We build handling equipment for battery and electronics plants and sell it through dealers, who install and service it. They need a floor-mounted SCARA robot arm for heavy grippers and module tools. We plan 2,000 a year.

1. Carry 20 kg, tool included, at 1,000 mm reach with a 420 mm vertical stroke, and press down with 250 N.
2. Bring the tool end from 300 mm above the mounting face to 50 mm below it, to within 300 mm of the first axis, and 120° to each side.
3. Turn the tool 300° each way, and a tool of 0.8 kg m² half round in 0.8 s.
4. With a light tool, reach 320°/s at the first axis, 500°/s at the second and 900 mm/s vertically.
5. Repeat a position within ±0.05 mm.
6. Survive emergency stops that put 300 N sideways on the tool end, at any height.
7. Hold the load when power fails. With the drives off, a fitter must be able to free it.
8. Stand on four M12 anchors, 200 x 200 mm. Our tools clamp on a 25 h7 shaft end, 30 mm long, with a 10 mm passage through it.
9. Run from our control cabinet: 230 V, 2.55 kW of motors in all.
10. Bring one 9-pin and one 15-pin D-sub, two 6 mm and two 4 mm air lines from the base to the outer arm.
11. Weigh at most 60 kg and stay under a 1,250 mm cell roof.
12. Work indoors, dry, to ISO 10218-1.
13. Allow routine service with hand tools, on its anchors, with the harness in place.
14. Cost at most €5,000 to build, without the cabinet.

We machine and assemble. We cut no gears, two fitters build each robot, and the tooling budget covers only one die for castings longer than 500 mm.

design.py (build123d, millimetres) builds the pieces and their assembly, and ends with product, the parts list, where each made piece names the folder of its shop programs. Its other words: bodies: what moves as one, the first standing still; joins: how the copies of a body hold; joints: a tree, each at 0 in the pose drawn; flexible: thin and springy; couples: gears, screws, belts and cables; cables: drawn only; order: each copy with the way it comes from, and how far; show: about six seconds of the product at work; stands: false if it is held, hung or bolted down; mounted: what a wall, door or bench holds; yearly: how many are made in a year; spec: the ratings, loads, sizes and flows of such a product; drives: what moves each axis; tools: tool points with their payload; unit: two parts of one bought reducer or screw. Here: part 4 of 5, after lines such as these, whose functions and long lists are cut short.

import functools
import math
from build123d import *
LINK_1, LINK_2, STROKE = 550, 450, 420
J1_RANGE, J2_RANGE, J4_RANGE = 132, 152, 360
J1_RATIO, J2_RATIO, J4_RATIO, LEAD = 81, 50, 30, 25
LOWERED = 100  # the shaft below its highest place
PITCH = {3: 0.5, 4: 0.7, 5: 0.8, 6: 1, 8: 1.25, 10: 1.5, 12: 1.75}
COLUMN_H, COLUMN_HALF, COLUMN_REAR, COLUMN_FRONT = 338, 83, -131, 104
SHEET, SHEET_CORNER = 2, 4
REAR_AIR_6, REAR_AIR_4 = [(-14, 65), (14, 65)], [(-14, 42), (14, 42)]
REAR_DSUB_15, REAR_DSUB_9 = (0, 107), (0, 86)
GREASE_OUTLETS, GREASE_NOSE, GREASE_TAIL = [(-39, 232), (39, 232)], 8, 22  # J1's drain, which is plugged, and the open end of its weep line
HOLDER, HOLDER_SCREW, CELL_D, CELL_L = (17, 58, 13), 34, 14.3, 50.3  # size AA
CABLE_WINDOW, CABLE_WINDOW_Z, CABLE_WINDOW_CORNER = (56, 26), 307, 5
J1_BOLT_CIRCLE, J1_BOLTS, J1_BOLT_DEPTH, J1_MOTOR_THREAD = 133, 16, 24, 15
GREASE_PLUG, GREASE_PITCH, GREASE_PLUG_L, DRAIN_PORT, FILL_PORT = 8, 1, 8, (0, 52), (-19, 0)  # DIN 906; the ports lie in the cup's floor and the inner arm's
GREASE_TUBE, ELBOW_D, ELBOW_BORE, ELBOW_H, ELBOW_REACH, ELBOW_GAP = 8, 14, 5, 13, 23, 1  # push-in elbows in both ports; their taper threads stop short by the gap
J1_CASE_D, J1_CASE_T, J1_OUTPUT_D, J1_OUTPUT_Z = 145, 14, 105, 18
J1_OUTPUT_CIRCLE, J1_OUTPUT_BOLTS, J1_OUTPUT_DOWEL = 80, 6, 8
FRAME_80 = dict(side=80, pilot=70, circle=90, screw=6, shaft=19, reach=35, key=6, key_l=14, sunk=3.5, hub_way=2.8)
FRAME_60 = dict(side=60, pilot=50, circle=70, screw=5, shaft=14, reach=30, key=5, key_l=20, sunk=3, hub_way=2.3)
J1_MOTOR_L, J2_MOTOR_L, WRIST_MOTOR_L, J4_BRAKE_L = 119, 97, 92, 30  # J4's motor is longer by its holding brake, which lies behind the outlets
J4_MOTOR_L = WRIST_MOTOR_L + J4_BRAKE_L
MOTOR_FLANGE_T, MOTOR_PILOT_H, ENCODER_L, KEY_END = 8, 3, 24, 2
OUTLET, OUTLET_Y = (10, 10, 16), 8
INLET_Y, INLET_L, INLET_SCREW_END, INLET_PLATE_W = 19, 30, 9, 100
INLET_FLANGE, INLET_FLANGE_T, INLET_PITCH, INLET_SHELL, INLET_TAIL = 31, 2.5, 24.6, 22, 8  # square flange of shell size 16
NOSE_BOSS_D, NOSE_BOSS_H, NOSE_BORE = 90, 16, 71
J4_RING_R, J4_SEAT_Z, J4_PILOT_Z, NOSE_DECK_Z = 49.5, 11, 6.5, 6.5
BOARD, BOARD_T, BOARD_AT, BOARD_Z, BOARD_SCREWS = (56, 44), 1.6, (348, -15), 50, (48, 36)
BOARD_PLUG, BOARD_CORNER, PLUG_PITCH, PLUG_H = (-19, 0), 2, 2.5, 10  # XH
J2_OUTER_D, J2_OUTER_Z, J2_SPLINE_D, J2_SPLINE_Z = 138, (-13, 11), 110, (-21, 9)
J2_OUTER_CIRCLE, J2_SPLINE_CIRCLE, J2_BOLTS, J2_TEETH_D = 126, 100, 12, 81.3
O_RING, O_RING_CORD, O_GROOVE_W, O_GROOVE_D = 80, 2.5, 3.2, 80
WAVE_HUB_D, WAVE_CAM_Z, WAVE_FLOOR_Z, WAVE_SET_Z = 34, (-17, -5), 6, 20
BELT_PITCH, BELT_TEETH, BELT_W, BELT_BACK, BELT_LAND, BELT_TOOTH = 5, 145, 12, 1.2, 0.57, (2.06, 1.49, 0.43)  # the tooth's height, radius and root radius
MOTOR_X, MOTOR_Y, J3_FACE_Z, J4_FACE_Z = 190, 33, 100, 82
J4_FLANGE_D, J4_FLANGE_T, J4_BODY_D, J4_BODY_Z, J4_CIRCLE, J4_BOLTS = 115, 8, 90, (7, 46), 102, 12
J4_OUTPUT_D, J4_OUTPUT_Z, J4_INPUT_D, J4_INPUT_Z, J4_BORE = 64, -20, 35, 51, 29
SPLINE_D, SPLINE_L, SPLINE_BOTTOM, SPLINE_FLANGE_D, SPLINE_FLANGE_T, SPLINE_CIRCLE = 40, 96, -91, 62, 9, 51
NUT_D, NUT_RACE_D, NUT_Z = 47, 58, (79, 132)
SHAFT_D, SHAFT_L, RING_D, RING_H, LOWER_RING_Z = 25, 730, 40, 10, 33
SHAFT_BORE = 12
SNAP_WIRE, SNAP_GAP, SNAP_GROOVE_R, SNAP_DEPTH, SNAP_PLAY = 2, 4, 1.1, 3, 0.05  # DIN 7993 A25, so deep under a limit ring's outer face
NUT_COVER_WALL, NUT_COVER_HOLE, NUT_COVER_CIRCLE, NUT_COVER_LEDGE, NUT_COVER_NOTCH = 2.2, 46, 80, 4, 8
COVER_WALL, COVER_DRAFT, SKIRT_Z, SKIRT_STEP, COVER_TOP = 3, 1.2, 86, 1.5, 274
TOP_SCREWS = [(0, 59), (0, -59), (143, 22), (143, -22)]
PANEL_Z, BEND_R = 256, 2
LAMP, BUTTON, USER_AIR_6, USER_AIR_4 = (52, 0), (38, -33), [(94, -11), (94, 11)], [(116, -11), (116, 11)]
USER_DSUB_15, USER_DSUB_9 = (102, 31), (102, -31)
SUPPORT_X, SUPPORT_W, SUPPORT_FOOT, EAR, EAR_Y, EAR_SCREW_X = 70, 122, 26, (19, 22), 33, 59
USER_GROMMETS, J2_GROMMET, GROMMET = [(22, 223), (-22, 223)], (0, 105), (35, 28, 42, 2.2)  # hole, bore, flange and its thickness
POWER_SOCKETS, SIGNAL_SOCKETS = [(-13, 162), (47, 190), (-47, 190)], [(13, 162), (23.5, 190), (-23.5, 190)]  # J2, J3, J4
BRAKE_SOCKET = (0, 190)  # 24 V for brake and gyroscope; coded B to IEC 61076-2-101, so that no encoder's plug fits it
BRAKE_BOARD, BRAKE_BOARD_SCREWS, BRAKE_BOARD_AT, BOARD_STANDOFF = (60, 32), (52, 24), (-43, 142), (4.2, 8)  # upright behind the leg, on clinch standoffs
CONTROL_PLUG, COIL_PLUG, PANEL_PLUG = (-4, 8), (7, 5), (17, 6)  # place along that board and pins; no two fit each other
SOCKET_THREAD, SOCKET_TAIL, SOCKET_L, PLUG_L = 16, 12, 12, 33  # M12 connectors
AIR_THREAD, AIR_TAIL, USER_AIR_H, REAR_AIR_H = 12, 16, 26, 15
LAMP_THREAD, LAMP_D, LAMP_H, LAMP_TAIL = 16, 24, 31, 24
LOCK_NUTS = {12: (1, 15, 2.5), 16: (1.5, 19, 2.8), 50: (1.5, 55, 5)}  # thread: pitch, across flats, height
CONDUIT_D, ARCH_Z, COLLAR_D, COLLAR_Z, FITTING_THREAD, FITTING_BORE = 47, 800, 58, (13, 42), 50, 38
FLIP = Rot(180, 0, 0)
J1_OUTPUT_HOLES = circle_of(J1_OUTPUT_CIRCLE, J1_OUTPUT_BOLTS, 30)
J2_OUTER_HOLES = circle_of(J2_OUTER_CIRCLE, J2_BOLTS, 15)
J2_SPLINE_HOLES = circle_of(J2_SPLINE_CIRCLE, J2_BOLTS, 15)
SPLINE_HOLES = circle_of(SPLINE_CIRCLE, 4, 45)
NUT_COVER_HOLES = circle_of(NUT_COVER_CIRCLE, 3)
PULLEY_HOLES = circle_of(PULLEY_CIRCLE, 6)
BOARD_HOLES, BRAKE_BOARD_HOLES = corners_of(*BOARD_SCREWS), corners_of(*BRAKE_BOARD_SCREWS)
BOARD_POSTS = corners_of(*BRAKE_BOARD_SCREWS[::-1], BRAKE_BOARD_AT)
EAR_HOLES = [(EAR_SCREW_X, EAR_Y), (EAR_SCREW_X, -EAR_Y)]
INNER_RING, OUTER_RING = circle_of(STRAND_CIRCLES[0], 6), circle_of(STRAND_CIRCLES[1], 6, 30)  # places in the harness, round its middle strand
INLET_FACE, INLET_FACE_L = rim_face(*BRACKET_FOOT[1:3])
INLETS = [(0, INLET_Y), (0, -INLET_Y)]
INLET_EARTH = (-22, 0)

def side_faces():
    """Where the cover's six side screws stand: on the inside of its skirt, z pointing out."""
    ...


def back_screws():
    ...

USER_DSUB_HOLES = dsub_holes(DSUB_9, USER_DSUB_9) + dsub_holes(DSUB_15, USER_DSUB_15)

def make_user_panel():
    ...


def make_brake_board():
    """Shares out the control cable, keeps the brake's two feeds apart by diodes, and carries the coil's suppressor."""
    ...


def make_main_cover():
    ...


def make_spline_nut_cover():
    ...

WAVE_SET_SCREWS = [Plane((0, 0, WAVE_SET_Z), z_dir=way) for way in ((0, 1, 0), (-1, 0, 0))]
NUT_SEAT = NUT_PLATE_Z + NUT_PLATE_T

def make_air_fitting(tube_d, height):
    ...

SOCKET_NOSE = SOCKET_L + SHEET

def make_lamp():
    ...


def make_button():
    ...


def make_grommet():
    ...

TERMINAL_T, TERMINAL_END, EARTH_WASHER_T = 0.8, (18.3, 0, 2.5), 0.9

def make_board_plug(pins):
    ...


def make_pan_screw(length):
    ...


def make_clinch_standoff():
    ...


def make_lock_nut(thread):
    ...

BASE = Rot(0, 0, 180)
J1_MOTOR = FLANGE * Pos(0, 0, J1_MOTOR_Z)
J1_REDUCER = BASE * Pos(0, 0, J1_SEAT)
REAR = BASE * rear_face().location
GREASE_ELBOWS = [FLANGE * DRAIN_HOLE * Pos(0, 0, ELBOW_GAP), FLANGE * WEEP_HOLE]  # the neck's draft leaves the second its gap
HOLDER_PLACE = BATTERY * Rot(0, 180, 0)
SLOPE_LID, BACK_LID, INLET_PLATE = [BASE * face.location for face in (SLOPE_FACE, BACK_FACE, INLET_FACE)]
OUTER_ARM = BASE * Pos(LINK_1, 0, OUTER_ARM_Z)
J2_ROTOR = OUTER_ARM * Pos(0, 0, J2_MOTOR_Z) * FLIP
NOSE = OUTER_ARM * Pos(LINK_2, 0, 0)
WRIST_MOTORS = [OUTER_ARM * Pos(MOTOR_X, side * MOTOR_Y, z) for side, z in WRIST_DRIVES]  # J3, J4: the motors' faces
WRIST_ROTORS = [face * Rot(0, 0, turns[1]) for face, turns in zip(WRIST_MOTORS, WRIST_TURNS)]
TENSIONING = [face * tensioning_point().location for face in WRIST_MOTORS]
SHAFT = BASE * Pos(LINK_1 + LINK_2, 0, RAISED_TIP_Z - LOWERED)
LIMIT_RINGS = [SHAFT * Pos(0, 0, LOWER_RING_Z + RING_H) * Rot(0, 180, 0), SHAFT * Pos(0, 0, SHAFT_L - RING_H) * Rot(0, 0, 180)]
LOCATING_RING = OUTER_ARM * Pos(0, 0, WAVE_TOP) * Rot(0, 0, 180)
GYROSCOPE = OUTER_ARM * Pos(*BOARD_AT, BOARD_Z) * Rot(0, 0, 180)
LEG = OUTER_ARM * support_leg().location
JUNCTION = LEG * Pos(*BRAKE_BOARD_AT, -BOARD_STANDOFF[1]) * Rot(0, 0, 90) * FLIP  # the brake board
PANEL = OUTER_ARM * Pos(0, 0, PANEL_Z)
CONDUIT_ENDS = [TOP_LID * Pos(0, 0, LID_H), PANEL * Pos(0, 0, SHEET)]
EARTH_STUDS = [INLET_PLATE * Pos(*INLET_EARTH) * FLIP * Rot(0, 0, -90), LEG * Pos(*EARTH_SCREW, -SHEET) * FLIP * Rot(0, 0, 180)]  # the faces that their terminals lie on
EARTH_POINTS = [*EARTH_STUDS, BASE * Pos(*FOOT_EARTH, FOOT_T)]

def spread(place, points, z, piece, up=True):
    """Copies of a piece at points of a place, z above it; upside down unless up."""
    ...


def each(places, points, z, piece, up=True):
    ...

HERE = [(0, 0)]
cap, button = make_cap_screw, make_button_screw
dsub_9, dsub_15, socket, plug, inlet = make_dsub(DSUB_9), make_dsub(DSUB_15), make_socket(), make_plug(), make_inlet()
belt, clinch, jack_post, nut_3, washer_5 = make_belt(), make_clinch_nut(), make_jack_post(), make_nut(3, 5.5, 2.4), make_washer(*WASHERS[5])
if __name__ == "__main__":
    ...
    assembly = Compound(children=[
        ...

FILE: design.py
        *spread(LEG, SIGNAL_SOCKETS, -SHEET, socket, up=False),  # Signal socket
        LEG * Pos(*BRAKE_SOCKET, -SHEET) * FLIP * socket,  # Brake socket-1
        *spread(LEG, [*POWER_SOCKETS, *SIGNAL_SOCKETS, BRAKE_SOCKET], 0, make_lock_nut(SOCKET_THREAD)),  # Socket nut
        *spread(LEG, POWER_SOCKETS, SOCKET_L, plug),  # Power plug
        *spread(LEG, SIGNAL_SOCKETS, SOCKET_L, plug),  # Signal plug
        LEG * Pos(*BRAKE_SOCKET, SOCKET_L) * plug,  # Brake plug-1
        *spread(LEG, [*USER_GROMMETS, J2_GROMMET], 0, make_grommet()),  # Grommet
        *spread(LEG, BOARD_POSTS, 0, make_clinch_standoff(), up=False),  # Board standoff
        JUNCTION * make_brake_board(),  # Brake board-1
        JUNCTION * Pos(CONTROL_PLUG[0], 0, BOARD_T) * make_board_plug(CONTROL_PLUG[1]),  # Control plug-1
        JUNCTION * Pos(COIL_PLUG[0], 0, BOARD_T) * make_board_plug(COIL_PLUG[1]),  # Coil plug-1
        JUNCTION * Pos(PANEL_PLUG[0], 0, BOARD_T) * make_board_plug(PANEL_PLUG[1]),  # Panel plug-1
        *spread(JUNCTION, BRAKE_BOARD_HOLES, BOARD_T, make_pan_screw(6)),  # Brake board screw
        *spread(PANEL, EAR_HOLES, -SHEET, clinch, up=False),  # Cable support nut
        OUTER_ARM * make_user_panel(),  # User panel-1
        *spread(PANEL, EAR_HOLES, SHEET, button(4, 8)),  # User panel screw
        *spread(PANEL, USER_AIR_6, SHEET, make_air_fitting(6, USER_AIR_H)),  # User air fitting 6 mm
        *spread(PANEL, USER_AIR_4, SHEET, make_air_fitting(4, USER_AIR_H)),  # User air fitting 4 mm
        *spread(PANEL, USER_AIR_6 + USER_AIR_4, 0, make_lock_nut(AIR_THREAD), up=False),  # User air nut
        PANEL * Pos(*USER_DSUB_9, SHEET) * dsub_9,  # D-sub 9 pin-2
        PANEL * Pos(*USER_DSUB_15, SHEET) * dsub_15,  # D-sub 15 pin-2
        *spread(PANEL, USER_DSUB_HOLES, SHEET + 1, jack_post),  # User jack post
        *spread(PANEL, USER_DSUB_HOLES, 0, nut_3, up=False),  # User D-sub nut
        *spread(PANEL, TOP_SCREWS, 0, clinch, up=False),  # Cover top nut
        *each([OUTER_ARM * place for place in back_screws()], HERE, -SHEET, clinch, up=False),  # Cover back nut
        PANEL * Pos(*LAMP, SHEET) * make_lamp(),  # Lamp-1
        PANEL * Pos(*BUTTON, SHEET) * make_button(),  # Brake release button-1
        *spread(PANEL, [LAMP, BUTTON], 0, make_lock_nut(LAMP_THREAD), up=False),  # Panel nut
        OUTER_ARM * make_main_cover(),  # Main cover-1
        *each([OUTER_ARM * face.location for face in side_faces()], HERE, COVER_WALL, button(4, 10)),  # Cover side screw
        *each([OUTER_ARM * place for place in back_screws()], HERE, COVER_WALL, button(4, 8)),  # Cover back screw
        *spread(OUTER_ARM, TOP_SCREWS, COVER_TOP, button(4, 20)),  # Cover top screw
        NOSE * Pos(0, 0, -NOSE_BOSS_H) * make_spline_nut_cover(),  # Spline nut cover-1
        *spread(NOSE, NUT_COVER_HOLES, -NOSE_BOSS_H - NUT_COVER_LEDGE, cap(4, 10), up=False),  # Nut cover screw
    ])


# The product

def made(folder, material, finish):
    return {"folder": folder, "material": material, "finish": finish}


def bought(name, material, finish, grams, threads=()):
    return {"bought": name, "material": material, "finish": finish, "grams": grams, **({"threads": list(threads)} if threads else {})}


def thread(size, points, start, end, male=False, pitch=None):
    return [{"male": male, "d": size, "pitch": pitch or PITCH[size], "from": [x, y, start], "to": [x, y, end]} for x, y in points]


def panel_thread(size, tail):
    return thread(size, HERE, 0, -tail, True, LOCK_NUTS[size][0])


def lock_nut(size, grams):
    pitch, flats, height = LOCK_NUTS[size]
    return bought(f"hex lock nut M{size}x{pitch}, {flats} across flats, {height} high", "brass", "nickel", grams, thread(size, HERE, 0, height, pitch=pitch))


def servo_motor(prefix, name, frame, grams):
    return {f"{prefix} motor stator": bought(name, "aluminium and electrical steel", "#3a3c40 paint", round(0.72 * grams)),
            f"{prefix} motor rotor": bought(name, "steel C45", "bright steel", round(0.23 * grams), thread(frame["screw"], HERE, frame["reach"], frame["reach"] - 15)),
            f"{prefix} motor encoder": bought(name, "PBT-GF30", "black plastic", round(0.05 * grams))}


def air_fitting(tube_d):
    return bought(f"push-in bulkhead union M12x1, {tube_d} mm tube, 10 bar", "brass", "nickel", 18, panel_thread(AIR_THREAD, AIR_TAIL))


def board_plug(pins):
    return bought(f"XH header with plug, {pins} pins, {PLUG_PITCH} mm pitch, 3 A", "PA6", "white plastic", pins / 4)


def taper_thread():
    return [{**cone, "taper": "1:16"} for cone in thread(GREASE_PLUG, HERE, 0, -GREASE_PLUG_L, True, GREASE_PITCH)]


def copies(name, last, first=1):
    return [f"{name}-{k}" for k in range(first, last + 1)]


def ones(*names):
    return [f"{name}-1" for name in names]


def put(names, way=(0, 0, 1), travel=60):
    return {"put": [names] if isinstance(names, str) else names, "from": list(way), "travel": travel}


def group(name, first, *steps):
    return {"group": name, "steps": [{"put": [first] if isinstance(first, str) else first}, *steps]}


def world(place, point=(0, 0, 0)):
    return [round(v, 3) for v in (place * Pos(*point)).position]


def heading(place, way=(0, 0, 1)):
    return [round(v, 4) for v in ((place * Pos(*way)).position - place.position).normalized()]


def hinge(name, on_body, moves, place, **more):
    return {"name": name, "type": "hinge", "on": on_body, "moves": moves, "at": world(place), "axis": [0, 0, 1], **more}


def way(body, place, *steps):
    """Points of a cable on a body, each a point and a direction in the place's coordinates."""
    return [[body, world(place, point), heading(place, direction)] for point, direction in steps]


def cable(d, finish, *ways):
    return {"d": d, "finish": finish, "through": [point for part in ways for point in part]}


X, Y, Z, BACK, BELOW = (1, 0, 0), (0, 1, 0), (0, 0, 1), (-1, 0, 0), (0, 0, -1)


def arch(out, y):
    """The half circle of the conduit, so far outside its middle line; its collars let it swing with the inner arm."""
    r, turns = LINK_1 / 2 + out, [math.radians(a) for a in range(0, 181, 30)]
    return way("inner arm", BASE, *[((LINK_1 / 2 - r * math.cos(a), y, ARCH_Z + r * math.sin(a)), (math.sin(a), 0, math.cos(a))) for a in turns])


def harness(out, y):
    """One strand of the harness, up the bracket and through the conduit into the outer arm."""
    slope = (0.807, 0, 0.59)
    line = [((-161, 385), Z), ((-161, 520), Z), ((-147, 547), slope), ((-13.5, 645), slope), ((0, 671), Z), ((0, 700), Z)]
    climb = way("base", BASE, *[((x - out * d[2], y, z + out * d[0]), d) for (x, z), d in line])
    collar = [] if out or y else way("arm collar", CONDUIT_ENDS[1], ((0, 0, COLLAR_Z[1]), BELOW))  # the middle strand stays on the collar's axis, and the others twist round it
    return climb + arch(out, y) + collar + way("outer arm", OUTER_ARM, ((out, y, PANEL_Z + 10), BELOW), ((out, y, PANEL_Z - 6), BELOW))


def from_inlet(k, across, y):
    """The start of a strand at the back of the power inlet (0) or the signal inlet (1)."""
    return way("base", INLET_PLATE, ((across, INLETS[k][1] + y, -INLET_TAIL), BELOW))


def up_from_inlet(k, across, y, bend):
    """The same, and the arc of so large a radius that turns it up the bracket."""
    start = INLET_FACE.from_local_coords((across, INLETS[k][1] + y, -INLET_TAIL))
    along, _, rise = -INLET_FACE.z_dir
    return from_inlet(k, across, y) + way("base", BASE, (start + Vector(1 - rise, 0, along) * bend, Z))


def from_rear(centre, tail, x, y, z):
    """A strand from the back of the rear panel up the column at x, and through the window at y and z."""
    bend = x - COLUMN_REAR - tail + SHEET
    return way("base", REAR, ((*centre, SHEET - tail), BELOW)) + way(
        "base", BASE, ((x, -centre[0], centre[1] + bend), Z), ((x, y, z - x + COLUMN_REAR), Z), ((COLUMN_REAR, y, z), BACK))


def to_socket(socket):
    return way("outer arm", LEG, ((*socket, -SHEET - SOCKET_TAIL), Z))


def from_plug(socket):
    return way("outer arm", LEG, ((*socket, SOCKET_L + PLUG_L), Z))


def to_panel(centre, tail, out, up):
    """A strand through the upper grommet on its side, so far outside and above its middle, and up into the user panel."""
    y, z = math.copysign(USER_GROMMETS[0][0] + out, centre[1]), USER_GROMMETS[0][1] + up
    return way("outer arm", OUTER_ARM, ((SUPPORT_X - 35, y, z), X), ((SUPPORT_X + SHEET, y, z), X), ((*centre, PANEL_Z + SHEET - tail), Z))


def at_junction(plug, across, direction):
    """The end of a lead on a plug of the brake board."""
    return way("outer arm", JUNCTION, ((plug[0], across, BOARD_T + PLUG_H), direction))


def to_earth(body, k):
    return way(body, EARTH_POINTS[k], (TERMINAL_END, BACK))


def through_window(y):
    """A lead from an inlet over the sill of the cable window, and down inside the column."""
    return way("base", BASE, ((COLUMN_REAR - 2, y, CABLE_WINDOW_Z - 4), X), ((COLUMN_REAR + 24, y, CABLE_WINDOW_Z - 30), BELOW))


def to_j1_motor(side):
    outlet = J1_MOTOR_L - ENCODER_L - 2 - OUTLET[2] / 2
    return through_window(side * INLET_Y) + way("base", J1_MOTOR, ((COLUMN_REAR + 24, side * INLET_Y, 50 - outlet), BELOW), ((-FRAME_80["side"] / 2 - OUTLET[0], side * OUTLET_Y, -outlet), X))


def to_j2_motor(y):
    z, x = J2_GROMMET[1], SUPPORT_X + SHEET + SOCKET_L + PLUG_L
    return way("outer arm", OUTER_ARM, ((x + 27, y, z + 28), BELOW), ((x, y, z + 1), BACK), ((FRAME_80["side"] / 2 + OUTLET[0], y, z), BACK))


def to_wrist_motor(k, y):
    return way("outer arm", WRIST_MOTORS[k], ((-(FRAME_60["side"] + OUTLET[0]) / 2, y, WRIST_MOTOR_L - ENCODER_L - 2), BELOW))


WHITE, WHITE_ABS = "#e4e6e2 paint", "#e9ebe7 plastic"
POWER, SIGNAL, AIR, EARTH = "orange pvc", "grey pvc", "blue plastic", "#7fb539 pvc"
J1_UNIT = f"cycloidal reducer 20E, {J1_RATIO} to 1, 167 N m, with main bearings and input gear"
J2_UNIT = f"strain wave reducer, hat unit 32 with crossed roller bearing, {J2_RATIO} to 1, 76 N m"
J4_UNIT = f"strain wave reducer, hollow unit 25, {J4_RATIO} to 1, 27 N m, bore {J4_BORE}"
SCREW_UNIT = f"ball screw spline {SHAFT_D} x {LEAD}, bore {SHAFT_BORE}, {SHAFT_L} long, with rotary screw nut and flanged spline nut {SPLINE_D} x {SPLINE_L}"
CONDUIT_UNIT = f"swivel conduit fitting M{FITTING_THREAD}x1.5 for {CONDUIT_D} mm conduit"
BRAKE_UNIT = "spring-applied holding brake 1.5 N m, 24 V 9 W, square hub 12, 56 x 27"  # shaft and full payload ask 0.5 N m of it
# The washers are captive on their screws. Every screw in a reducer, on a turning part or inside an arm's casting takes thread locker; those of the covers go in dry
SCREWS = {
    "ISO4762 M3x16": ["Shaft pulley screw"], "ISO4762 M3x30": ["Brake screw"],
    "ISO4762 M4x8": ["Earth screw"], "ISO4762 M4x10": ["Nut cover screw"], "ISO4762 M4x12": ["Tensioner foot screw", "Cable support screw", "Limit ring screw"],
    "ISO4762 M4x16": ["Locating ring screw"], "ISO4762 M4x40": ["Brake plate screw"], "ISO4762 M5x12": ["Nut plate screw"],
    "ISO4762 M5x16": ["Bracket screw", "J4 reducer screw", "Spline nut screw", "Nut flange screw", "Motor plate screw", "Wrist motor screw", "Pulley end screw"],
    "ISO4762 M5x20": ["Circular spline screw", "J2 reducer screw", "J2 flange screw"], "ISO4762 M5x30": ["Brake hub screw", "Nut housing screw"],
    "ISO4762 M6x16": ["J2 motor screw", "Generator end screw"], "ISO4762 M6x20": ["J1 motor screw"], "ISO4762 M6x30": ["J1 reducer screw"],
    "ISO4762 M6x90": ["Input gear screw"], "ISO4762 M8x20": ["Foot screw", "J1 flange screw"], "ISO4762 M8x50": ["Tensioning screw"],
    "ISO4762 M10x25": ["J1 output screw"], "ISO4762 M12x16": ["Stop stud"],
    "ISO7380 M3x6": ["Connector plate screw", "Inlet screw"], "ISO7380 M3x8": ["Top lid screw", "Slope lid screw", "Back lid screw"],
    "ISO7380 M4x8": ["Battery cover screw", "Access cover screw", "Earth stud", "User panel screw", "Cover back screw"],
    "ISO7380 M4x10": ["Rear panel screw", "End cap screw", "Cover side screw"], "ISO7380 M4x20": ["Cover top screw"],
    "ISO7045 M3x8": ["Cell holder screw"], "ISO7045 M3x6": ["Board screw", "Brake board screw"], "ISO4026 M4x5": ["Generator set screw"],
    "ISO4032 M3": ["Rear D-sub nut", "User D-sub nut", "Cell holder nut"], "ISO4032 M4": ["Earth nut"], "ISO4032 M8": ["Tensioning nut"],
    "CLINCH M4": ["Rear panel nut", "Cable support nut", "Cover top nut", "Cover back nut"], f"STANDOFF M3x{BOARD_STANDOFF[1]}": ["Board standoff"],
    "ISO7089 M5": ["J2 reducer washer", "Circular spline washer"], "ISO7089 M10": ["J1 output washer"],
    "ISO2338 5x14": ["Foot dowel", "Flange dowel", "Circular spline dowel", "J2 reducer dowel", "Guide dowel"], "ISO2338 8x20": ["J1 output dowel"],
    f"ORING {O_RING}x{O_RING_CORD}": ["J2 flange O-ring"],
}
BRIGHT_SCREWS = ["Stop stud", "Cover side screw", "Cover back screw", "Cover top screw", "Nut cover screw", "End cap screw", "Access cover screw", "Top lid screw", "Slope lid screw", "Back lid screw",
                 "Connector plate screw", "Rear panel screw", "Battery cover screw", "User panel screw", "Earth stud", "Earth screw", "Cell holder screw", "J1 flange screw", "Limit ring screw",
                 "Inlet screw"]
SOCKET_THREADS = panel_thread(SOCKET_THREAD, SOCKET_NOSE) + thread(12, HERE, -SOCKET_NOSE, 8 - SOCKET_NOSE, pitch=1)
BEHIND, AHEAD = heading(BASE, BACK), heading(BASE, X)


def motor_parts(prefix):
    return [f"{prefix} motor {part}-1" for part in ("stator", "rotor", "encoder")]


def wrist_unit(k):
    """Motor, plate, pulley and belt of J3 (1) or J4 (2), as they are put together."""
    return [motor_parts(f"J{k + 2}"), put(f"Wrist motor key-{k}", heading(WRIST_ROTORS[k - 1], X), 15), put(f"Motor plate-{k}", BELOW),
            put(copies("Wrist motor screw", 4 * k, 4 * k - 3), Z, 140), put(f"Motor pulley-{k}", BELOW), put(f"Belt-{k}", BELOW)]


def plate_screws(k):
    return [put(copies(f"Motor plate {part}", 3 * k, 3 * k - 2), Z, 120) for part in ("washer", "screw")]


def tensioning(k):
    along = heading(TENSIONING[k - 1])
    return [group(f"tensioning screw {k}", f"Tensioning screw-{k}", put(f"Tensioning nut-{k}", heading(TENSIONING[k - 1], BELOW))), put(f"@tensioning screw {k}", along, 30)]


def limit_ring(k):
    """The ring is pushed past its place, and drawn back over the snap ring once that lies in its groove."""
    out = heading(LIMIT_RINGS[k - 1])
    return [put(f"Limit ring-{k}", out), put(f"Snap ring-{k}", out), put(f"Limit ring screw-{k}", heading(LIMIT_RINGS[k - 1], Y))]


def earthing(k):
    """The stud of the connector plate (1) or the cable support (2), with what it holds."""
    inside = heading(EARTH_STUDS[k - 1])
    return [put(f"Earth stud-{k}", heading(EARTH_STUDS[k - 1], BELOW)), *[put(f"Earth {part}-{k}", inside) for part in ("terminal", "washer", "nut")]]


product = {
    "name": "Four-axis SCARA robot, 20 kg, 1000 mm reach",
    "yearly": 2000,
    "pieces": {
        "Foot plate": made("foot_plate", "mild steel S235", "#8d8e92 nickel"),
        "Column": made("column", "aluminium 6063-T6", WHITE),
        "J1 flange": made("j1_flange", "aluminium A356", "#98999d aluminium"),
        "Rear panel": made("rear_panel", "steel DC01", "zinc steel"),
        "Battery cover": made("battery_cover", "steel DC01", "zinc steel"),
        "Bracket": made("bracket", "aluminium A380", WHITE),
        "Bracket top lid": made("top_lid", "aluminium A380", WHITE),
        "Bracket slope lid": made("slope_lid", "ABS", WHITE_ABS),
        "Bracket back lid": made("back_lid", "ABS", WHITE_ABS),
        "Connector plate": made("connector_plate", "steel DC01", "zinc steel"),
        "Inner arm": made("inner_arm", "aluminium 6063-T6", WHITE),
        "End cap": made("end_cap", "ABS", WHITE_ABS),
        "Access cover": made("access_cover", "ABS", WHITE_ABS),
        "Outer arm": made("outer_arm", "aluminium A380", "#77787c aluminium"),
        "J2 motor flange": made("j2_motor_flange", "aluminium 6061-T6", "aluminium"),
        "Locating ring": made("locating_ring", "steel C45", "blackened steel"),
        "Generator end plate": made("generator_end_plate", "free-cutting steel 11SMnPb30", "blackened steel"),
        "Gyroscope board": made("gyroscope_board", "FR4", "green"),
        "Nut plate": made("nut_plate", "aluminium 6061-T6", "aluminium"),
        "Shaft pulley": made("shaft_pulley", "aluminium 6061-T6", "aluminium"),
        "Limit ring": made("limit_ring", "stainless steel 303", "stainless steel"),
        "Motor plate": made("motor_plate", "aluminium 6061-T6", "aluminium"),
        "Motor pulley": made("motor_pulley", "aluminium 7075-T6", "aluminium"),
        "Brake hub": made("brake_hub", "steel C45", "blackened steel"),
        "Pulley end plate": made("pulley_end_plate", "free-cutting steel 11SMnPb30", "blackened steel"),
        "Brake plate": made("brake_plate", "steel C45", "grey steel"),
        "Tensioner": made("tensioner", "mild steel S235", "zinc steel"),
        "Cable support": made("cable_support", "steel DC01", "zinc steel"),
        "User panel": made("user_panel", "steel DC01", "zinc steel"),
        "Main cover": made("main_cover", "PC-ABS V0", WHITE_ABS),
        "Spline nut cover": made("spline_nut_cover", "ABS", WHITE_ABS),
        "Nut housing": made("nut_housing", "aluminium 6061-T6", "aluminium"),
        "Brake standoff": made("brake_standoff", "free-cutting steel 11SMnPb30", "blackened steel"),
        "Stop pad": made("stop_pad", "TPU", "#8c8d91 plastic"),
        "Shaft buffer": made("shaft_buffer", "TPU", "black plastic"),
        "Brake board": made("brake_board", "FR4", "green"),
        **servo_motor("J1", "AC servo motor 1 kW, 220 V 6.5 A, 3.18 N m, 80 frame, shaft seal, absolute encoder", FRAME_80, 2550),
        **servo_motor("J2", "AC servo motor 750 W, 220 V 4.8 A, 2.39 N m, 80 frame, shaft seal, absolute encoder", FRAME_80, 2180),
        **servo_motor("J3", "AC servo motor 400 W, 220 V 2.8 A, 1.27 N m, 60 frame, absolute encoder", FRAME_60, 1110),
        **servo_motor("J4", f"AC servo motor 400 W, 220 V 2.8 A, 1.27 N m, 60 frame, absolute encoder, holding brake 1.3 N m, 24 V 8 W, at most {J4_MOTOR_L} long", FRAME_60, 1480),
        "J1 reducer case": bought(J1_UNIT, "ductile iron", "#2c2d30 steel", 1400),
        "J1 main bearing": bought(J1_UNIT, "bearing steel", "bright steel", 140),
        "J1 reducer output": bought(J1_UNIT, "alloy steel", "grey steel", 3000, thread(10, J1_OUTPUT_HOLES, J1_OUTPUT_Z, J1_OUTPUT_Z - 19)),
        "J1 input gear": bought(J1_UNIT, "case-hardening steel 16MnCr5", "bright steel", 270),
        "J2 circular spline": bought(J2_UNIT, "bearing steel", "#2c2d30 steel", 850, thread(5, J2_SPLINE_HOLES, J2_SPLINE_Z[0], J2_SPLINE_Z[0] + 12)),
        "J2 crossed rollers": bought(J2_UNIT, "bearing steel", "bright steel", 60),
        "J2 bearing ring": bought(J2_UNIT, "bearing steel", "grey steel", 950, thread(5, J2_OUTER_HOLES, J2_OUTER_Z[1], J2_OUTER_Z[1] - 12)),
        "J2 flexspline": bought(J2_UNIT, "alloy steel", "bright steel", 250),
        "J2 wave generator": bought(J2_UNIT, "bearing steel", "bright steel", 420, [
            {"male": False, "d": 4, "pitch": PITCH[4], "from": world(face.location, (0, 0, WAVE_HUB_D / 2)), "to": world(face.location, (0, 0, FRAME_80["shaft"] / 2))} for face in WAVE_SET_SCREWS]),
        "J4 reducer housing": bought(J4_UNIT, "alloy steel", "grey steel", 1050),
        "J4 reducer output": bought(J4_UNIT, "bearing steel", "bright steel", 810, thread(5, SPLINE_HOLES, J4_OUTPUT_Z, J4_OUTPUT_Z + 10)),
        "J4 reducer input": bought(J4_UNIT, "alloy steel", "bright steel", 250, thread(3, PULLEY_HOLES, J4_INPUT_Z, J4_INPUT_Z - 7)),
        "Shaft": bought(SCREW_UNIT, "bearing steel", "#9c9da2 steel", 2090, thread(SHAFT_D, HERE, LOWER_RING_Z + RING_H, SHAFT_L, True, LEAD)),
        "Screw nut": bought(SCREW_UNIT, "bearing steel", "bright steel", 600, thread(SHAFT_D, HERE, *NUT_Z, pitch=LEAD) + thread(3, PULLEY_HOLES, NUT_Z[0], NUT_Z[0] + 7)),
        "Screw nut bearing": bought(SCREW_UNIT, "bearing steel", "grey steel", 540),
        "Spline nut": bought(SCREW_UNIT, "bearing steel", "bright steel", 660),
        "Brake body": bought(BRAKE_UNIT, "mild steel S235", "zinc steel", 305),
        "Brake disc": bought(BRAKE_UNIT, "steel hub, disc with linings", "black linings", 25),
        "Belt": {**bought(f"timing belt round-tooth 5 mm, {BELT_W} wide, endless, {BELT_PITCH * BELT_TEETH} long, {BELT_TEETH} teeth", "rubber", "black rubber", 30), "flexible": True},
        "J1 shaft seal": bought("rotary shaft seal 30 x 47 x 7, type A, fkm", "rubber FKM", "black rubber", 16),
        "Arm motor key": bought("parallel key DIN6885 A 6 x 6 x 14, steel C45", "steel C45", "bright steel", 4),
        "Wrist motor key": bought("parallel key DIN6885 A 5 x 5 x 20, steel C45", "steel C45", "bright steel", 4),
        "Stop stud washer": bought("spring lock washer DIN 7980 M12", "spring steel", "zinc steel", 3),
        "Earth washer": bought("spring lock washer M4, DIN 127 B, 4.1 x 7.6 x 0.9", "spring steel", "zinc steel", 0.2),
        "Earth terminal": bought("insulated ring lug for M4, 8.5 across, crimped on 2.5 mm2", "copper, tinned", "tin", 0.8),
        "Input gear seal": bought("flat sealing ring DIN 7603 6 x 10 x 1, copper, for M6", "copper", "copper", 0.4),
        "Brake hub pin": bought("roll pin 3 x 10, wall 0.6, 3.3 to 3.5 across before fitting", "spring steel", "oiled spring steel", 0.3),
        "Grommet": bought("rubber grommet for a 35 mm hole, 35 x 28, 2 mm panel", "rubber", "black rubber", 5),
        **{name: bought("D-sub jack post, M3 x 6 outside, 4-40 inside, 5 across flats", "brass", "nickel", 1, thread(3, HERE, 0, -6, True)) for name in ("Rear jack post", "User jack post")},
        "Snap ring": bought(f"round wire snap ring DIN 7993 A{SHAFT_D}, on a shaft {SHAFT_D}, wire {SNAP_WIRE}", "spring steel", "oiled spring steel", 1.8),
        "Grease plug": bought(f"taper screw plug DIN906 M{GREASE_PLUG}x{GREASE_PITCH}, steel, hexagon socket 4", "mild steel S235", "blackened steel", 2.5, taper_thread()),
        "Grease elbow": bought(f"push-in elbow M{GREASE_PLUG}x{GREASE_PITCH} taper, {GREASE_TUBE} mm tube, swivelling, for grease, 10 bar", "brass", "nickel", 14, taper_thread()),
        "Grease outlet": bought(f"push-in bulkhead connector M12x1, {GREASE_TUBE} mm tube, port M{GREASE_PLUG}x{GREASE_PITCH}, for grease, 10 bar", "brass", "nickel", 22,
                                panel_thread(AIR_THREAD, GREASE_NOSE) + thread(GREASE_PLUG, HERE, -GREASE_NOSE, 2, pitch=GREASE_PITCH)),
        "Motor plate washer": bought("large washer ISO7093 M5, 15 x 1, zinc steel", "mild steel S235", "zinc steel", 1.2),
        "J1 flange washer": bought("small washer ISO7092 M8, 15 x 1.6, 300 HV, zinc steel", "steel C45", "zinc steel", 1.5),
        "Rear air fitting 6 mm": air_fitting(6), "Rear air fitting 4 mm": air_fitting(4),
        "User air fitting 6 mm": air_fitting(6), "User air fitting 4 mm": air_fitting(4),
        "Rear air nut": lock_nut(AIR_THREAD, 2), "User air nut": lock_nut(AIR_THREAD, 2), "Socket nut": lock_nut(SOCKET_THREAD, 3),
        "Panel nut": lock_nut(LAMP_THREAD, 3), "Conduit nut": lock_nut(FITTING_THREAD, 28), "Grease outlet nut": lock_nut(AIR_THREAD, 2),
        "D-sub 9 pin": bought("D-sub socket, 9 pins, shell E, 30 V 0.5 A", "steel DC01", "nickel", 7),
        "D-sub 15 pin": bought("D-sub socket, 15 pins, shell A, 30 V 0.5 A", "steel DC01", "nickel", 10),
        "Power inlet": bought("circular connector Trim Trio, square flange, shell 16, 19 crimp contacts of size 16, 300 V 13 A", "zinc", "nickel", 35),
        "Signal inlet": bought("circular connector Trim Trio, square flange, shell 16, 26 crimp contacts of size 20, 60 V 5 A", "zinc", "nickel", 35),
        "Power socket": bought("circular connector M12 S, 3 pins and earth, panel, rear mounting, 630 V 16 A", "brass", "nickel", 22, SOCKET_THREADS),
        "Signal socket": bought("circular connector M12 A, 8 pins, panel, rear mounting, 30 V 2 A", "brass", "nickel", 22, SOCKET_THREADS),
        "Brake socket": bought("circular connector M12 B, 5 pins, panel, rear mounting, 60 V 4 A", "brass", "nickel", 22, SOCKET_THREADS),
        "Power plug": bought("circular connector plug M12 S, 3 pins and earth, 630 V 16 A", "PA6", "black plastic", 14, thread(12, HERE, 0, -6, True, 1)),
        "Signal plug": bought("circular connector plug M12 A, 8 pins, 30 V 2 A", "PA6", "black plastic", 14, thread(12, HERE, 0, -6, True, 1)),
        "Brake plug": bought("circular connector plug M12 B, 5 pins, 60 V 4 A", "PA6", "black plastic", 14, thread(12, HERE, 0, -6, True, 1)),
        "Board plug": board_plug(4), "Control plug": board_plug(CONTROL_PLUG[1]), "Coil plug": board_plug(COIL_PLUG[1]), "Panel plug": board_plug(PANEL_PLUG[1]),
        "Lamp": bought("signal lamp 16 mm, LED, 24 V DC, amber dome", "PC", "#b4530f plastic", 14, panel_thread(LAMP_THREAD, LAMP_TAIL)),
        "Brake release button": bought("push button M16x1.5, momentary, two make contacts, 24 V 3 A, 24 deep", "stainless steel 304", "stainless steel", 16, panel_thread(LAMP_THREAD, LAMP_TAIL)),
        "Conduit fitting": bought(CONDUIT_UNIT, "PA6", "black plastic", 40, panel_thread(FITTING_THREAD, 12)),
        "Conduit collar": bought(CONDUIT_UNIT, "PA6", "black plastic", 30),
        "Harness insert": bought("slit multiple sealing insert for M50 fittings, 13 holes, nbr", "rubber", "black rubber", 10),
        "Cell holder": bought("battery holder clip 1 x AA, with leads, blocking diode and PTC fuse", "PP", "black plastic", 5),
        "Encoder cell": bought("lithium primary cell ER14505, size AA, 3.6 V", "steel DC01", "#6a3d9a plastic", 18),
        **{name: {"bought": size, **({"finish": "zinc steel"} if name in BRIGHT_SCREWS else {})} for size, names in SCREWS.items() for name in names},
    },
    "bodies": {
        "base": ["Foot plate-1"],
        "J1 rotor": ones("J1 motor rotor", "Arm motor key", "J1 input gear", "Input gear seal", "Input gear screw"),
        "inner arm": [*ones("Inner arm", "J1 reducer output", "J1 output dowel", "J2 circular spline", "Circular spline dowel"), "Grease plug-2",
                      *copies("J1 output screw", J1_OUTPUT_BOLTS), *copies("End cap", 2),
                      *copies("End cap screw", 8), *copies("Access cover", 2), *copies("Access cover screw", 8), *copies("Stop stud", 3), *copies("Stop stud washer", 3),
                      *copies("J1 output washer", J1_OUTPUT_BOLTS), *copies("Circular spline washer", J2_BOLTS), *copies("Circular spline screw", J2_BOLTS)],
        "outer arm": [*ones("Outer arm", "J2 crossed rollers", "J2 bearing ring", "J2 flexspline", "J2 motor flange", "J2 flange O-ring", "J2 motor stator", "J2 motor encoder",
                            "Gyroscope board", "Board plug", "J4 reducer housing", "Nut plate", "Screw nut bearing", "Brake plate", "Brake body", "Cable support", "User panel",
                            "Lamp", "Brake release button", "Main cover", "Spline nut cover", "J2 reducer dowel", "Nut housing",
                            "Brake board", "Control plug", "Coil plug", "Panel plug", "Brake socket", "Brake plug"), *copies("Stop pad", 4, 3),
                      "Conduit fitting-2", "Harness insert-2", "Conduit nut-2", "Earth stud-2", "Earth terminal-2", "Earth washer-2", "Earth nut-2", "D-sub 9 pin-2", "D-sub 15 pin-2",
                      *[copy for name, count in {
                          "J2 reducer screw": J2_BOLTS, "J2 flange screw": 8, "J2 motor screw": 4, "Board screw": 4, "J4 reducer screw": 3, "Nut housing screw": 9, "Nut plate screw": 3,
                          "J2 reducer washer": J2_BOLTS, "Guide dowel": 4, "Board standoff": 4, "Brake board screw": 4,
                          "Nut flange screw": 6, "Motor plate": 2, "Motor plate washer": 6, "Motor plate screw": 6, "J3 motor stator": 1, "J3 motor encoder": 1, "J4 motor stator": 1, "J4 motor encoder": 1,
                          "Wrist motor screw": 8, "Belt": 2, "Brake standoff": 2, "Brake plate screw": 2, "Brake screw": 3, "Tensioner": 2, "Tensioner foot screw": 4,
                          "Tensioning screw": 2, "Tensioning nut": 2, "Cable support screw": 3, "Power socket": 3, "Signal socket": 3, "Socket nut": 7, "Power plug": 3,
                          "Signal plug": 3, "User panel screw": 2, "User air fitting 6 mm": 2, "User air fitting 4 mm": 2, "User air nut": 4, "User jack post": 4,
                          "User D-sub nut": 4, "Panel nut": 2, "Grommet": 3, "Cable support nut": 2, "Cover top nut": 4, "Cover back nut": 4, "Cover side screw": 6,
                          "Cover back screw": 4, "Cover top screw": 4, "Nut cover screw": 3}.items() for copy in copies(name, count)]],
        "J2 rotor": [*ones("J2 motor rotor", "J2 wave generator", "Locating ring", "Locating ring screw", "Generator end plate", "Generator end screw"),
                     "Arm motor key-2", *copies("Generator set screw", 2)],
        "J3 rotor": [*ones("J3 motor rotor", "Wrist motor key", "Motor pulley", "Brake hub", "Brake hub screw", "Brake disc"), *copies("Brake hub pin", 2)],
        "screw nut": [*ones("Screw nut", "Shaft pulley", "Shaft buffer"), *copies("Shaft pulley screw", 6)],
        "J4 rotor": ["J4 motor rotor-1", "Wrist motor key-2", "Motor pulley-2", *ones("Pulley end plate", "Pulley end screw")],
        "J4 input": ["J4 reducer input-1", "Shaft pulley-2", *copies("Shaft pulley screw", 12, 7)],
        "spline nut": [*ones("J4 reducer output", "Spline nut"), *copies("Spline nut screw", 4)],
        "shaft": ["Shaft-1", *copies("Limit ring", 2), *copies("Limit ring screw", 2), *copies("Snap ring", 2)],
        "base collar": ["Conduit collar-1"],
        "arm collar": ["Conduit collar-2"],
    },
    "joins": [
        *[[pin, "Foot plate-1", "press"] for pin in copies("Foot dowel", 2)], *[[pin, "Column-1", "press"] for pin in copies("Flange dowel", 2)],
        *[[pin, "Brake hub-1", "press"] for pin in copies("Brake hub pin", 2)], ["J1 output dowel-1", "J1 reducer output-1", "press"],
        ["Circular spline dowel-1", "J2 circular spline-1", "press"], ["J2 reducer dowel-1", "J2 bearing ring-1", "press"], *[[pin, "Outer arm-1", "press"] for pin in copies("Guide dowel", 4)],
        *[[pad, "J1 flange-1", "glue"] for pad in copies("Stop pad", 2)], *[[pad, "Outer arm-1", "glue"] for pad in copies("Stop pad", 4, 3)],
        ["Shaft buffer-1", "Screw nut-1", "glue"], *[[ring, "Shaft-1", "snap"] for ring in copies("Snap ring", 2)],
        ["J1 shaft seal-1", "J1 flange-1", "press"], ["Locating ring-1", "J2 motor rotor-1", "clamp"],
        *[[ring, "Shaft-1", "clamp"] for ring in copies("Limit ring", 2)], ["Encoder cell-1", "Cell holder-1", "clamp"], ["Board plug-1", "Gyroscope board-1", "solder"],
        *[[plug, "Brake board-1", "solder"] for plug in ones("Control plug", "Coil plug", "Panel plug")],
        *[[insert, fitting, "press"] for insert, fitting in zip(copies("Harness insert", 2), copies("Conduit fitting", 2))],
        *[[nut, sheet, "press"] for name, count, sheet in (("Rear panel nut", 2, "Rear panel-1"), ("Cable support nut", 2, "Cable support-1"), ("Cover top nut", 4, "User panel-1"),
                                                           ("Cover back nut", 4, "User panel-1"), ("Board standoff", 4, "Cable support-1")) for nut in copies(name, count)],
    ],

    # The ranges are safety-rated axis limits (ISO 10218-1, 5.12.3; PL d, category 3): the cabinet watches place and speed on two channels, and stops each axis
    # short of its range's end. Without a valid zero it allows teaching speed only, 250 mm/s. The stops are for that, and for an arm that is pushed by hand
    # The studs meet their pads at 132.3 degrees (J1) and 152.2 (J2), and the pads hold the drive's peak; the folded arm would reach the bracket's lid at 153.5.
    # J3's lower ring meets the spline nut 4 above the range; its upper ring meets the buffer 16 below, and a snap ring backs each.
    # Zeros: J1 and J2 with a 4 mm gauge in both slots, J3 with the lower ring on the spline nut, J4 with the shaft's flat square to the arm
    "joints": [
        hinge("J1", "base", "inner arm", J1_REDUCER, range=[-J1_RANGE, J1_RANGE]),
        hinge("J2", "inner arm", "outer arm", OUTER_ARM, range=[-J2_RANGE, J2_RANGE]),
        hinge("J4", "outer arm", "spline nut", NOSE * Pos(0, 0, J4_SEAT_Z), range=[-J4_RANGE, J4_RANGE]),
        {"name": "J3", "type": "slide", "on": "spline nut", "moves": "shaft", "at": world(NOSE, (0, 0, SPLINE_BOTTOM / 2)), "axis": [0, 0, 1], "range": [LOWERED - STROKE, LOWERED]},
        hinge("J1 motor", "base", "J1 rotor", J1_MOTOR), hinge("J2 motor", "outer arm", "J2 rotor", J2_ROTOR),
        hinge("J3 motor", "outer arm", "J3 rotor", WRIST_MOTORS[0]), hinge("J4 motor", "outer arm", "J4 rotor", WRIST_MOTORS[1]),
        hinge("J3 nut", "outer arm", "screw nut", NOSE * Pos(0, 0, NUT_SEAT)), hinge("J4 wave generator", "outer arm", "J4 input", NOSE * Pos(0, 0, J4_BODY_Z[1])),
        hinge("J1 swivel", "base", "base collar", CONDUIT_ENDS[0] * Pos(0, 0, COLLAR_Z[0]), range=[-J1_RANGE, J1_RANGE]),
        hinge("J2 swivel", "outer arm", "arm collar", CONDUIT_ENDS[1] * Pos(0, 0, COLLAR_Z[0]), range=[-J2_RANGE, J2_RANGE]),
    ],
    "couples": [
        {"follows": "J1 motor", "drive": "J1", "ratio": J1_RATIO, "between": ["J1 input gear-1", "J1 reducer output-1"], "unit": True},
        {"follows": "J2 motor", "drive": "J2", "ratio": -J2_RATIO - 1, "between": ["J2 wave generator-1", "J2 circular spline-1"], "unit": True},
        {"follows": "J3 nut", "drive": "J3", "ratio": -360 / LEAD, "between": ["Screw nut-1", "Shaft-1"], "unit": True},
        {"follows": "J3 motor", "drive": "J3 nut", "between": ["Motor pulley-1", "Shaft pulley-1"], "belt": "Belt-1"},
        {"follows": "J4 wave generator", "drive": "J4", "ratio": -J4_RATIO, "between": ["J4 reducer input-1", "J4 reducer output-1"], "unit": True},
        {"follows": "J4 motor", "drive": "J4 wave generator", "between": ["Motor pulley-2", "Shaft pulley-2"], "belt": "Belt-2"},
        # The conduit turns its collars, so that its arch stays over the inner arm
        {"follows": "J1 swivel", "drive": "J1", "ratio": 1, "cable": True},
        {"follows": "J2 swivel", "drive": "J2", "ratio": -1, "cable": True},
    ],
    # J1, J2 and J4 are rated by their reducers; their motors give more. The speeds are those of a light tool: with the payload and the stroke the controller lowers
    # speed and acceleration, so that the side force at the tool, centrifugal force included, stays under SIDE_FORCE and its moment on the spline nut under
    # SIDE_MOMENT: 300 N down to 120 of the stroke, 107 N fully lowered. Only an emergency stop brings the whole SIDE_FORCE onto the lowered tool
    "drives": [
        {"joint": "J1", "by": ["J1 motor stator-1", "J1 motor rotor-1"], "rated": 167, "peak": 412, "speed": 360},
        {"joint": "J2", "by": ["J2 motor stator-1", "J2 motor rotor-1"], "rated": 76, "peak": 216, "speed": 576},
        {"joint": "J3", "by": ["J3 motor stator-1", "J3 motor rotor-1"], "rated": 470, "peak": 1600, "speed": 1010, "brake": True, "with": "J4"},
        {"joint": "J4", "by": ["J4 motor stator-1", "J4 motor rotor-1"], "rated": 27, "peak": 50, "speed": 705, "brake": True},
    ],
    "tools": [{"on": "Shaft-1", "at": world(SHAFT), "payload_kg": 20}],
    # Rails, all from the cabinet, whose two-channel stop circuit brakes the motors, then cuts their current, shorts their windings and drops the brake's 24 V:
    #   motor current, 220 V three-phase with earth, through the power inlet (13 A a pin): J1 6.5 A (14 A peak, on two pins a phase) straight to its motor; J2 4.8 A (12 A),
    #     J3 and J4 2.8 A (10 A, 3 A) through the harness to power sockets 1 to 3 (16 A), and from their plugs to the motors. The drives trip on overcurrent
    #   earth: from the power inlet to the connector plate and the foot plate, and by the J3 cable's core to the cable support on the outer arm
    #   24 V, 0.71 A for the brakes of J3 and J4, from the stop circuit, fused at 1 A: signal inlet, control cable, brake board, a blocking diode, the brake socket, and from its plug
    #     to both coils. A suppressor diode on the board lies across them and holds them to 40 V, so that the brakes close fast
    #   24 V, 0.71 A for releasing the brakes, with a 1 A fuse of its own: control cable, the button's first contact, a second blocking diode, the coils. The button's
    #     second contact reports to the cabinet, which may turn this feed on only with the drives off and the windings of J3 and J4 shorted, after that contact has newly closed, and for 10 s at most.
    #     The buyer has yet to confirm that the cabinet keeps them shorted; until then this feed stays off
    #     At each start a pulse of 1 ms tries the feed: if either contact is found closed, the drives stay off
    #     The release box feeds the same contact through the signal inlet, and bridges the phases of J3 and J4 at the power inlet
    #   24 V, 0.02 A for the lamp, an output of its own that is on while the drives have power: control cable, brake board, panel plug
    #   24 V, 0.1 A at most, fused at 0.5 A and always on, for the gyroscope board and the button's second contact, and the board's RS-485 pair: the same way as the brake's
    #   5 V, 0.2 A for each encoder, with its data pair: signal inlet, straight to J1, and through the harness and signal sockets 1 to 3 to J2, J3 and J4
    #   3.6 V from the cell, which joins the encoder cables at the signal inlet and keeps their counts
    #   user lines, 30 V 0.5 A, and four air tubes, 0.59 MPa: rear panel to user panel
    # The harness is made on the bench with its sockets on. They pass the conduit one by one, the slit inserts close round the strands, and the crimp contacts of
    # inlets and D-subs click in from behind and come out with a tool. The ties that keep the leads off the belts are left out
    "cables": [
        cable(CONDUIT_D, "#1c1c1c plastic", way("base collar", CONDUIT_ENDS[0], ((0, 0, COLLAR_Z[0] + 8), Z)), arch(0, 0), way("arm collar", CONDUIT_ENDS[1], ((0, 0, COLLAR_Z[0] + 8), BELOW))),
        cable(6, POWER, from_inlet(0, 7, 0), to_j1_motor(-1)),
        cable(4.5, SIGNAL, from_inlet(1, 7, 0), to_j1_motor(1)),
        *[cable(6, POWER, up_from_inlet(0, *start, 20), harness(*strand), to_socket(socket))
          for start, strand, socket in zip([(-6, 3.5), (-6, -3), (1, -6)], [INNER_RING[5], INNER_RING[0], INNER_RING[4]], POWER_SOCKETS)],
        *[cable(4.5, SIGNAL, up_from_inlet(1, *start, 18), harness(*strand), to_socket(socket))
          for start, strand, socket in zip([(0, 1), (-7, -3), (-7, 2.5)], [OUTER_RING[1], OUTER_RING[0], OUTER_RING[5]], SIGNAL_SOCKETS)],
        cable(4.5, SIGNAL, up_from_inlet(1, -1, 7, 18), harness(*OUTER_RING[4]), way("outer arm", OUTER_ARM, ((4, -36, 185), (0.1, -0.3, -1))), at_junction(CONTROL_PLUG, 0, BELOW)),
        cable(3.5, SIGNAL, at_junction(COIL_PLUG, 0, Z), way("outer arm", OUTER_ARM, ((28, -24, 168), (0, 1, 0.9))), to_socket(BRAKE_SOCKET)),
        cable(6, "black pvc", from_rear(REAR_DSUB_15, 10, -100, 0, 299), harness(*INNER_RING[1]), to_panel(USER_DSUB_15, 10, 7, -2)),
        cable(5, "black pvc", from_rear(REAR_DSUB_9, 10, -92, 0, 307), harness(0, 0), to_panel(USER_DSUB_9, 10, 7, -2)),
        *[cable(d, AIR, from_rear(start, AIR_TAIL, x, y, z), harness(*strand), to_panel(end, AIR_TAIL, *place)) for d, start, x, y, z, strand, end, place in (
            (6, REAR_AIR_6[1], -95, -7, 304, INNER_RING[3], USER_AIR_6[0], (-8, -1)), (6, REAR_AIR_6[0], -95, 7, 304, INNER_RING[2], USER_AIR_6[1], (-8, -1)),
            (4, REAR_AIR_4[1], -86, -6, 313, OUTER_RING[3], USER_AIR_4[0], (-3, -9)), (4, REAR_AIR_4[0], -86, 6, 313, OUTER_RING[2], USER_AIR_4[1], (-3, -9)))],
        cable(6, POWER, from_plug(POWER_SOCKETS[0]), to_j2_motor(-OUTLET_Y)),
        cable(4.5, SIGNAL, from_plug(SIGNAL_SOCKETS[0]), to_j2_motor(OUTLET_Y)),
        *[cable(6, POWER, from_plug(POWER_SOCKETS[k + 1]), to_wrist_motor(k, side * OUTLET_Y)) for k, side in enumerate((1, -1))],
        *[cable(4.5, SIGNAL, from_plug(SIGNAL_SOCKETS[k + 1]), to_wrist_motor(k, -side * OUTLET_Y)) for k, side in enumerate((1, -1))],
        cable(3.5, SIGNAL, from_plug(BRAKE_SOCKET), way("outer arm", OUTER_ARM, ((190, 0, 190), (1, 0, -0.1)), ((310, -10, 160), (1, 0, -0.4))),
              way("outer arm", GYROSCOPE, ((*BOARD_PLUG, 50), BELOW), ((*BOARD_PLUG, BOARD_T + 10), BELOW))),
        cable(3, "red pvc", from_plug(BRAKE_SOCKET), way("outer arm", OUTER_ARM, ((128, 0, 179), BELOW), ((121, 0, 130), BELOW), ((121, 0, 68), BELOW), ((133, 0, 56), X),
              ((148, 0, 54), (1, 0, -0.25)), ((MOTOR_X - 20, MOTOR_Y - 20, 46), (1, 1, 0)))),
        cable(2.5, "red pvc", from_plug(BRAKE_SOCKET), way("outer arm", WRIST_MOTORS[1], ((-FRAME_60["side"] / 2, 18, J4_MOTOR_L - ENCODER_L - 10), X))),  # J4's brake
        cable(2.5, "red pvc", way("outer arm", PANEL, ((*LAMP, SHEET - LAMP_TAIL), BELOW), ((LAMP[0] - 14, -12, -56), (-0.2, -1, -1))), at_junction(PANEL_PLUG, 5, BELOW)),
        *[cable(2.5, "red pvc", way("outer arm", PANEL, ((BUTTON[0], BUTTON[1] + y, SHEET - LAMP_TAIL), BELOW), ((BUTTON[0] - 16, BRAKE_BOARD_AT[0] + y - 9, -66), BELOW)),
                at_junction(PANEL_PLUG, y - 2.5, BELOW)) for y in (-2.5, 2.5)],
        *[cable(GREASE_TUBE, "white plastic", way("base", elbow, ((ELBOW_REACH, 0, ELBOW_H), X)), way("base", REAR, ((*outlet, -GREASE_TAIL), Z))) for elbow, outlet in zip(GREASE_ELBOWS, GREASE_OUTLETS)],  # they fall all the way
        cable(2.5, "red pvc", from_inlet(1, 6, -5.5), through_window(INLET_Y + 5.5), way("base", HOLDER_PLACE, ((0, HOLDER[1] / 2, 9), (0, -1, 0)))),
        cable(2.5, EARTH, from_inlet(0, -1, 7), way("base", INLET_PLATE, ((-11, INLET_Y + 7, -20), BACK), ((INLET_EARTH[0], INLET_Y + 9, -12), (-0.3, 0, 1))), to_earth("base", 0)),
        cable(2.5, EARTH, way("outer arm", LEG, ((*POWER_SOCKETS[1], -SHEET - SOCKET_TAIL), BELOW), ((35, 172, -30), (-1, -1, 0)), ((18, 146, -18), Z)), to_earth("outer arm", 1)),
        cable(2.5, EARTH, from_inlet(0, 6, 5.5), through_window(-INLET_Y - 5.5), way("base", BASE, ((-88, -32, 200), BELOW), ((-66, -22, 60), BELOW)), to_earth("base", 2)),
    ],
    "order": [
        {"put": ["Foot plate-1"]}, put("Earth terminal-3"), put("Earth washer-3"), put("Earth screw-1"),
        put(copies("Foot dowel", 2)), put("Column-1"), put(copies("Foot screw", 8), BELOW), put(copies("Flange dowel", 2)),
        group("J1 motor", motor_parts("J1"), put("Arm motor key-1", AHEAD, 15), put("J1 input gear-1"), put("Input gear seal-1"), put("Input gear screw-1", Z, 100)),
        group("J1 drive", "J1 flange-1", put("J1 shaft seal-1", Z, 80), put(copies("Stop pad", 2), Z, 20),
              *[put(elbow, heading(place), 30) for elbow, place in zip(copies("Grease elbow", 2), GREASE_ELBOWS)],
              put("@J1 motor", BELOW, 130), put(copies("J1 motor screw", 4), BELOW, 140)),
        put("@J1 drive", Z, 220), put(copies("J1 flange washer", 8)), put(copies("J1 flange screw", 8)),  # at 18 N m, which keeps the casting under 100 MPa
        # Both faces of the J1 reducer and of the J2 reducer go on with liquid gasket. J2 is packed with grease. J1 is filled, and later flushed, from the plug in the inner arm
        # to the one on the rear panel; grease at the open outlet beside that tells of a worn seal. Both tubes go into their elbows and outlets on the bench
        group("J1 reducer", ["J1 reducer case-1", *copies("J1 main bearing", 2), "J1 reducer output-1"], put("J1 output dowel-1")),  # pressed on the bench, with the anvil under the output's back
        put("@J1 reducer", Z, 90), put(copies("J1 reducer screw", J1_BOLTS)),
        group("J2 reducer", ones("J2 circular spline", "J2 crossed rollers", "J2 bearing ring", "J2 flexspline"), put("Circular spline dowel-1", BELOW), put("J2 reducer dowel-1")),
        group("inner arm", "Inner arm-1", put("Stop stud washer-1", BELOW), put("Stop stud-1", BELOW), put(copies("Stop stud washer", 3, 2)), put(copies("Stop stud", 3, 2)),
              put("@J2 reducer"), put(copies("Circular spline washer", J2_BOLTS), BELOW, 120), put(copies("Circular spline screw", J2_BOLTS), BELOW, 120)),
        put("@inner arm"), put(copies("J1 output washer", J1_OUTPUT_BOLTS), Z, 120), put(copies("J1 output screw", J1_OUTPUT_BOLTS), Z, 120), put("Grease plug-2", Z, 120),
        group("outer arm", "Outer arm-1", put(copies("Stop pad", 4, 3), BELOW, 20), put(copies("Guide dowel", 4))),
        put("@outer arm"), put(copies("J2 reducer washer", J2_BOLTS)), put(copies("J2 reducer screw", J2_BOLTS)),
        group("J2 flange", "J2 motor flange-1", put("J2 flange O-ring-1", BELOW, 20)),
        group("J2 drive", motor_parts("J2"), put("Locating ring-1", BELOW), put("Locating ring screw-1", heading(LOCATING_RING, Y)), put("Arm motor key-2", AHEAD, 15),
              put("@J2 flange", BELOW), put(copies("J2 motor screw", 4), Z, 120), put("J2 wave generator-1", BELOW), put("Generator end plate-1", BELOW), put("Generator end screw-1", BELOW),
              *[put(screw, heading(OUTER_ARM * face.location)) for screw, face in zip(copies("Generator set screw", 2), WAVE_SET_SCREWS)]),
        put("@J2 drive", Z, 120), put(copies("J2 flange screw", 8), Z, 130),
        group("gyroscope", "Gyroscope board-1", put("Board plug-1")), put("@gyroscope", Z, 100), put(copies("Board screw", 4), Z, 100),
        group("J4 reducer", ones("J4 reducer housing", "J4 reducer output", "J4 reducer input"), put("Shaft pulley-2"), put(copies("Shaft pulley screw", 12, 7)),
              put("Spline nut-1", BELOW), put(copies("Spline nut screw", 4), BELOW, 90)),
        put("@J4 reducer", Z, 200), put(copies("J4 reducer screw", 3), Z, 100), put("Nut housing-1", Z, 100), put(copies("Nut housing screw", 9), Z, 100),
        put(copies("Tensioner", 2)), put(copies("Tensioner foot screw", 4)),
        # Each wrist drive goes in with one hand on its motor and the other on its belt or ball screw, and its plate drops over two guide dowels
        group("J4 drive", *wrist_unit(2), put("Pulley end plate-1", BELOW), put("Pulley end screw-1", BELOW)),
        put("@J4 drive", Z, 120), *plate_screws(2),
        group("brake hub", "Brake hub-1", put(copies("Brake hub pin", 2))),
        group("ball screw", ones("Screw nut bearing", "Screw nut", "Shaft"), put("Nut plate-1", BELOW, 380), put(copies("Nut flange screw", 6)), put("Shaft buffer-1", Z, 380)),
        group("J3 drive", *wrist_unit(1), put("@brake hub", BELOW), put("Brake hub screw-1", BELOW), put(copies("Brake standoff", 2), BELOW), put("Brake plate-1", BELOW),
              put(copies("Brake plate screw", 2), BELOW), put(ones("Brake body", "Brake disc"), BELOW), put(copies("Brake screw", 3), BELOW),
              put("Shaft pulley-1", BELOW), put("@ball screw", Z, 350), put(copies("Shaft pulley screw", 6), BELOW)),
        put("@J3 drive", Z, 400), put(copies("Nut plate screw", 3)), *plate_screws(1), *limit_ring(1), *limit_ring(2),
        *tensioning(1), *tensioning(2),  # the plates' screws are tightened once J3's belt rings at 95 to 100 Hz (100 to 110 N a span) and J4's at 70 to 80 Hz
        group("brake board", "Brake board-1", put(ones("Control plug", "Coil plug", "Panel plug"), BEHIND)),
        group("cable support", "Cable support-1", put(copies("Cable support nut", 2), BELOW, 10), put(copies("Board standoff", 4), AHEAD), put(copies("Grommet", 3), AHEAD),
              put("@brake board", BEHIND), put(copies("Brake board screw", 4), BEHIND),
              put(copies("Power socket", 3) + copies("Signal socket", 3) + ones("Brake socket"), BEHIND), put(copies("Socket nut", 7), AHEAD), *earthing(2)),
        put("@cable support", Z, 150), put(copies("Cable support screw", 3), Z, 25), put(copies("Power plug", 3) + copies("Signal plug", 3) + ones("Brake plug"), AHEAD, 12),
        group("user panel", "User panel-1", put(copies("Cover top nut", 4), BELOW), put(copies("Cover back nut", 4), heading(OUTER_ARM * back_screws()[0], BELOW), 20),
              put(["Conduit fitting-2", "Conduit collar-2"]),
              put(["Lamp-1", "Brake release button-1", "D-sub 9 pin-2", "D-sub 15 pin-2", *copies("User air fitting 6 mm", 2), *copies("User air fitting 4 mm", 2)]),
              put(copies("User jack post", 4)), put(["Conduit nut-2", *copies("Panel nut", 2), *copies("User air nut", 4), *copies("User D-sub nut", 4)], BELOW), put("Harness insert-2")),
        put("@user panel", Z, 160), put(copies("User panel screw", 2)),
        put("Bracket-1", BEHIND, 250), put(copies("Bracket screw", 4), BEHIND, 80),
        group("top lid", "Bracket top lid-1", put(ones("Conduit fitting", "Conduit collar")), put("Conduit nut-1", BELOW), put("Harness insert-1")), put("@top lid"), put(copies("Top lid screw", 4)),
        group("connector plate", "Connector plate-1", put(ones("Power inlet", "Signal inlet"), heading(INLET_PLATE)), put(copies("Inlet screw", 8), heading(INLET_PLATE)), *earthing(1)),
        put("@connector plate", heading(INLET_PLATE)), put(copies("Connector plate screw", 4), heading(INLET_PLATE)),
        group("rear panel", "Rear panel-1", put(copies("Rear panel nut", 2), AHEAD),
              put([*ones("D-sub 9 pin", "D-sub 15 pin"), *copies("Rear air fitting 6 mm", 2), *copies("Rear air fitting 4 mm", 2)], BEHIND),
              put(copies("Rear jack post", 4), BEHIND), put(copies("Rear air nut", 4) + copies("Rear D-sub nut", 4), AHEAD),
              put(copies("Grease outlet", 2), AHEAD), put(copies("Grease outlet nut", 2), BEHIND)),
        put("@rear panel", BEHIND, 80), put(copies("Rear panel screw", 6), BEHIND), put("Grease plug-1", BEHIND),
        group("battery", "Battery cover-1", put("Cell holder-1", AHEAD), put(copies("Cell holder screw", 2), BEHIND), put(copies("Cell holder nut", 2), AHEAD), put("Encoder cell-1", AHEAD)),
        put("@battery", BEHIND), put(copies("Battery cover screw", 2), BEHIND),
        put("Bracket slope lid-1", heading(SLOPE_LID)), put(copies("Slope lid screw", 4), heading(SLOPE_LID)), put("Bracket back lid-1", heading(BACK_LID)), put(copies("Back lid screw", 4), heading(BACK_LID)),
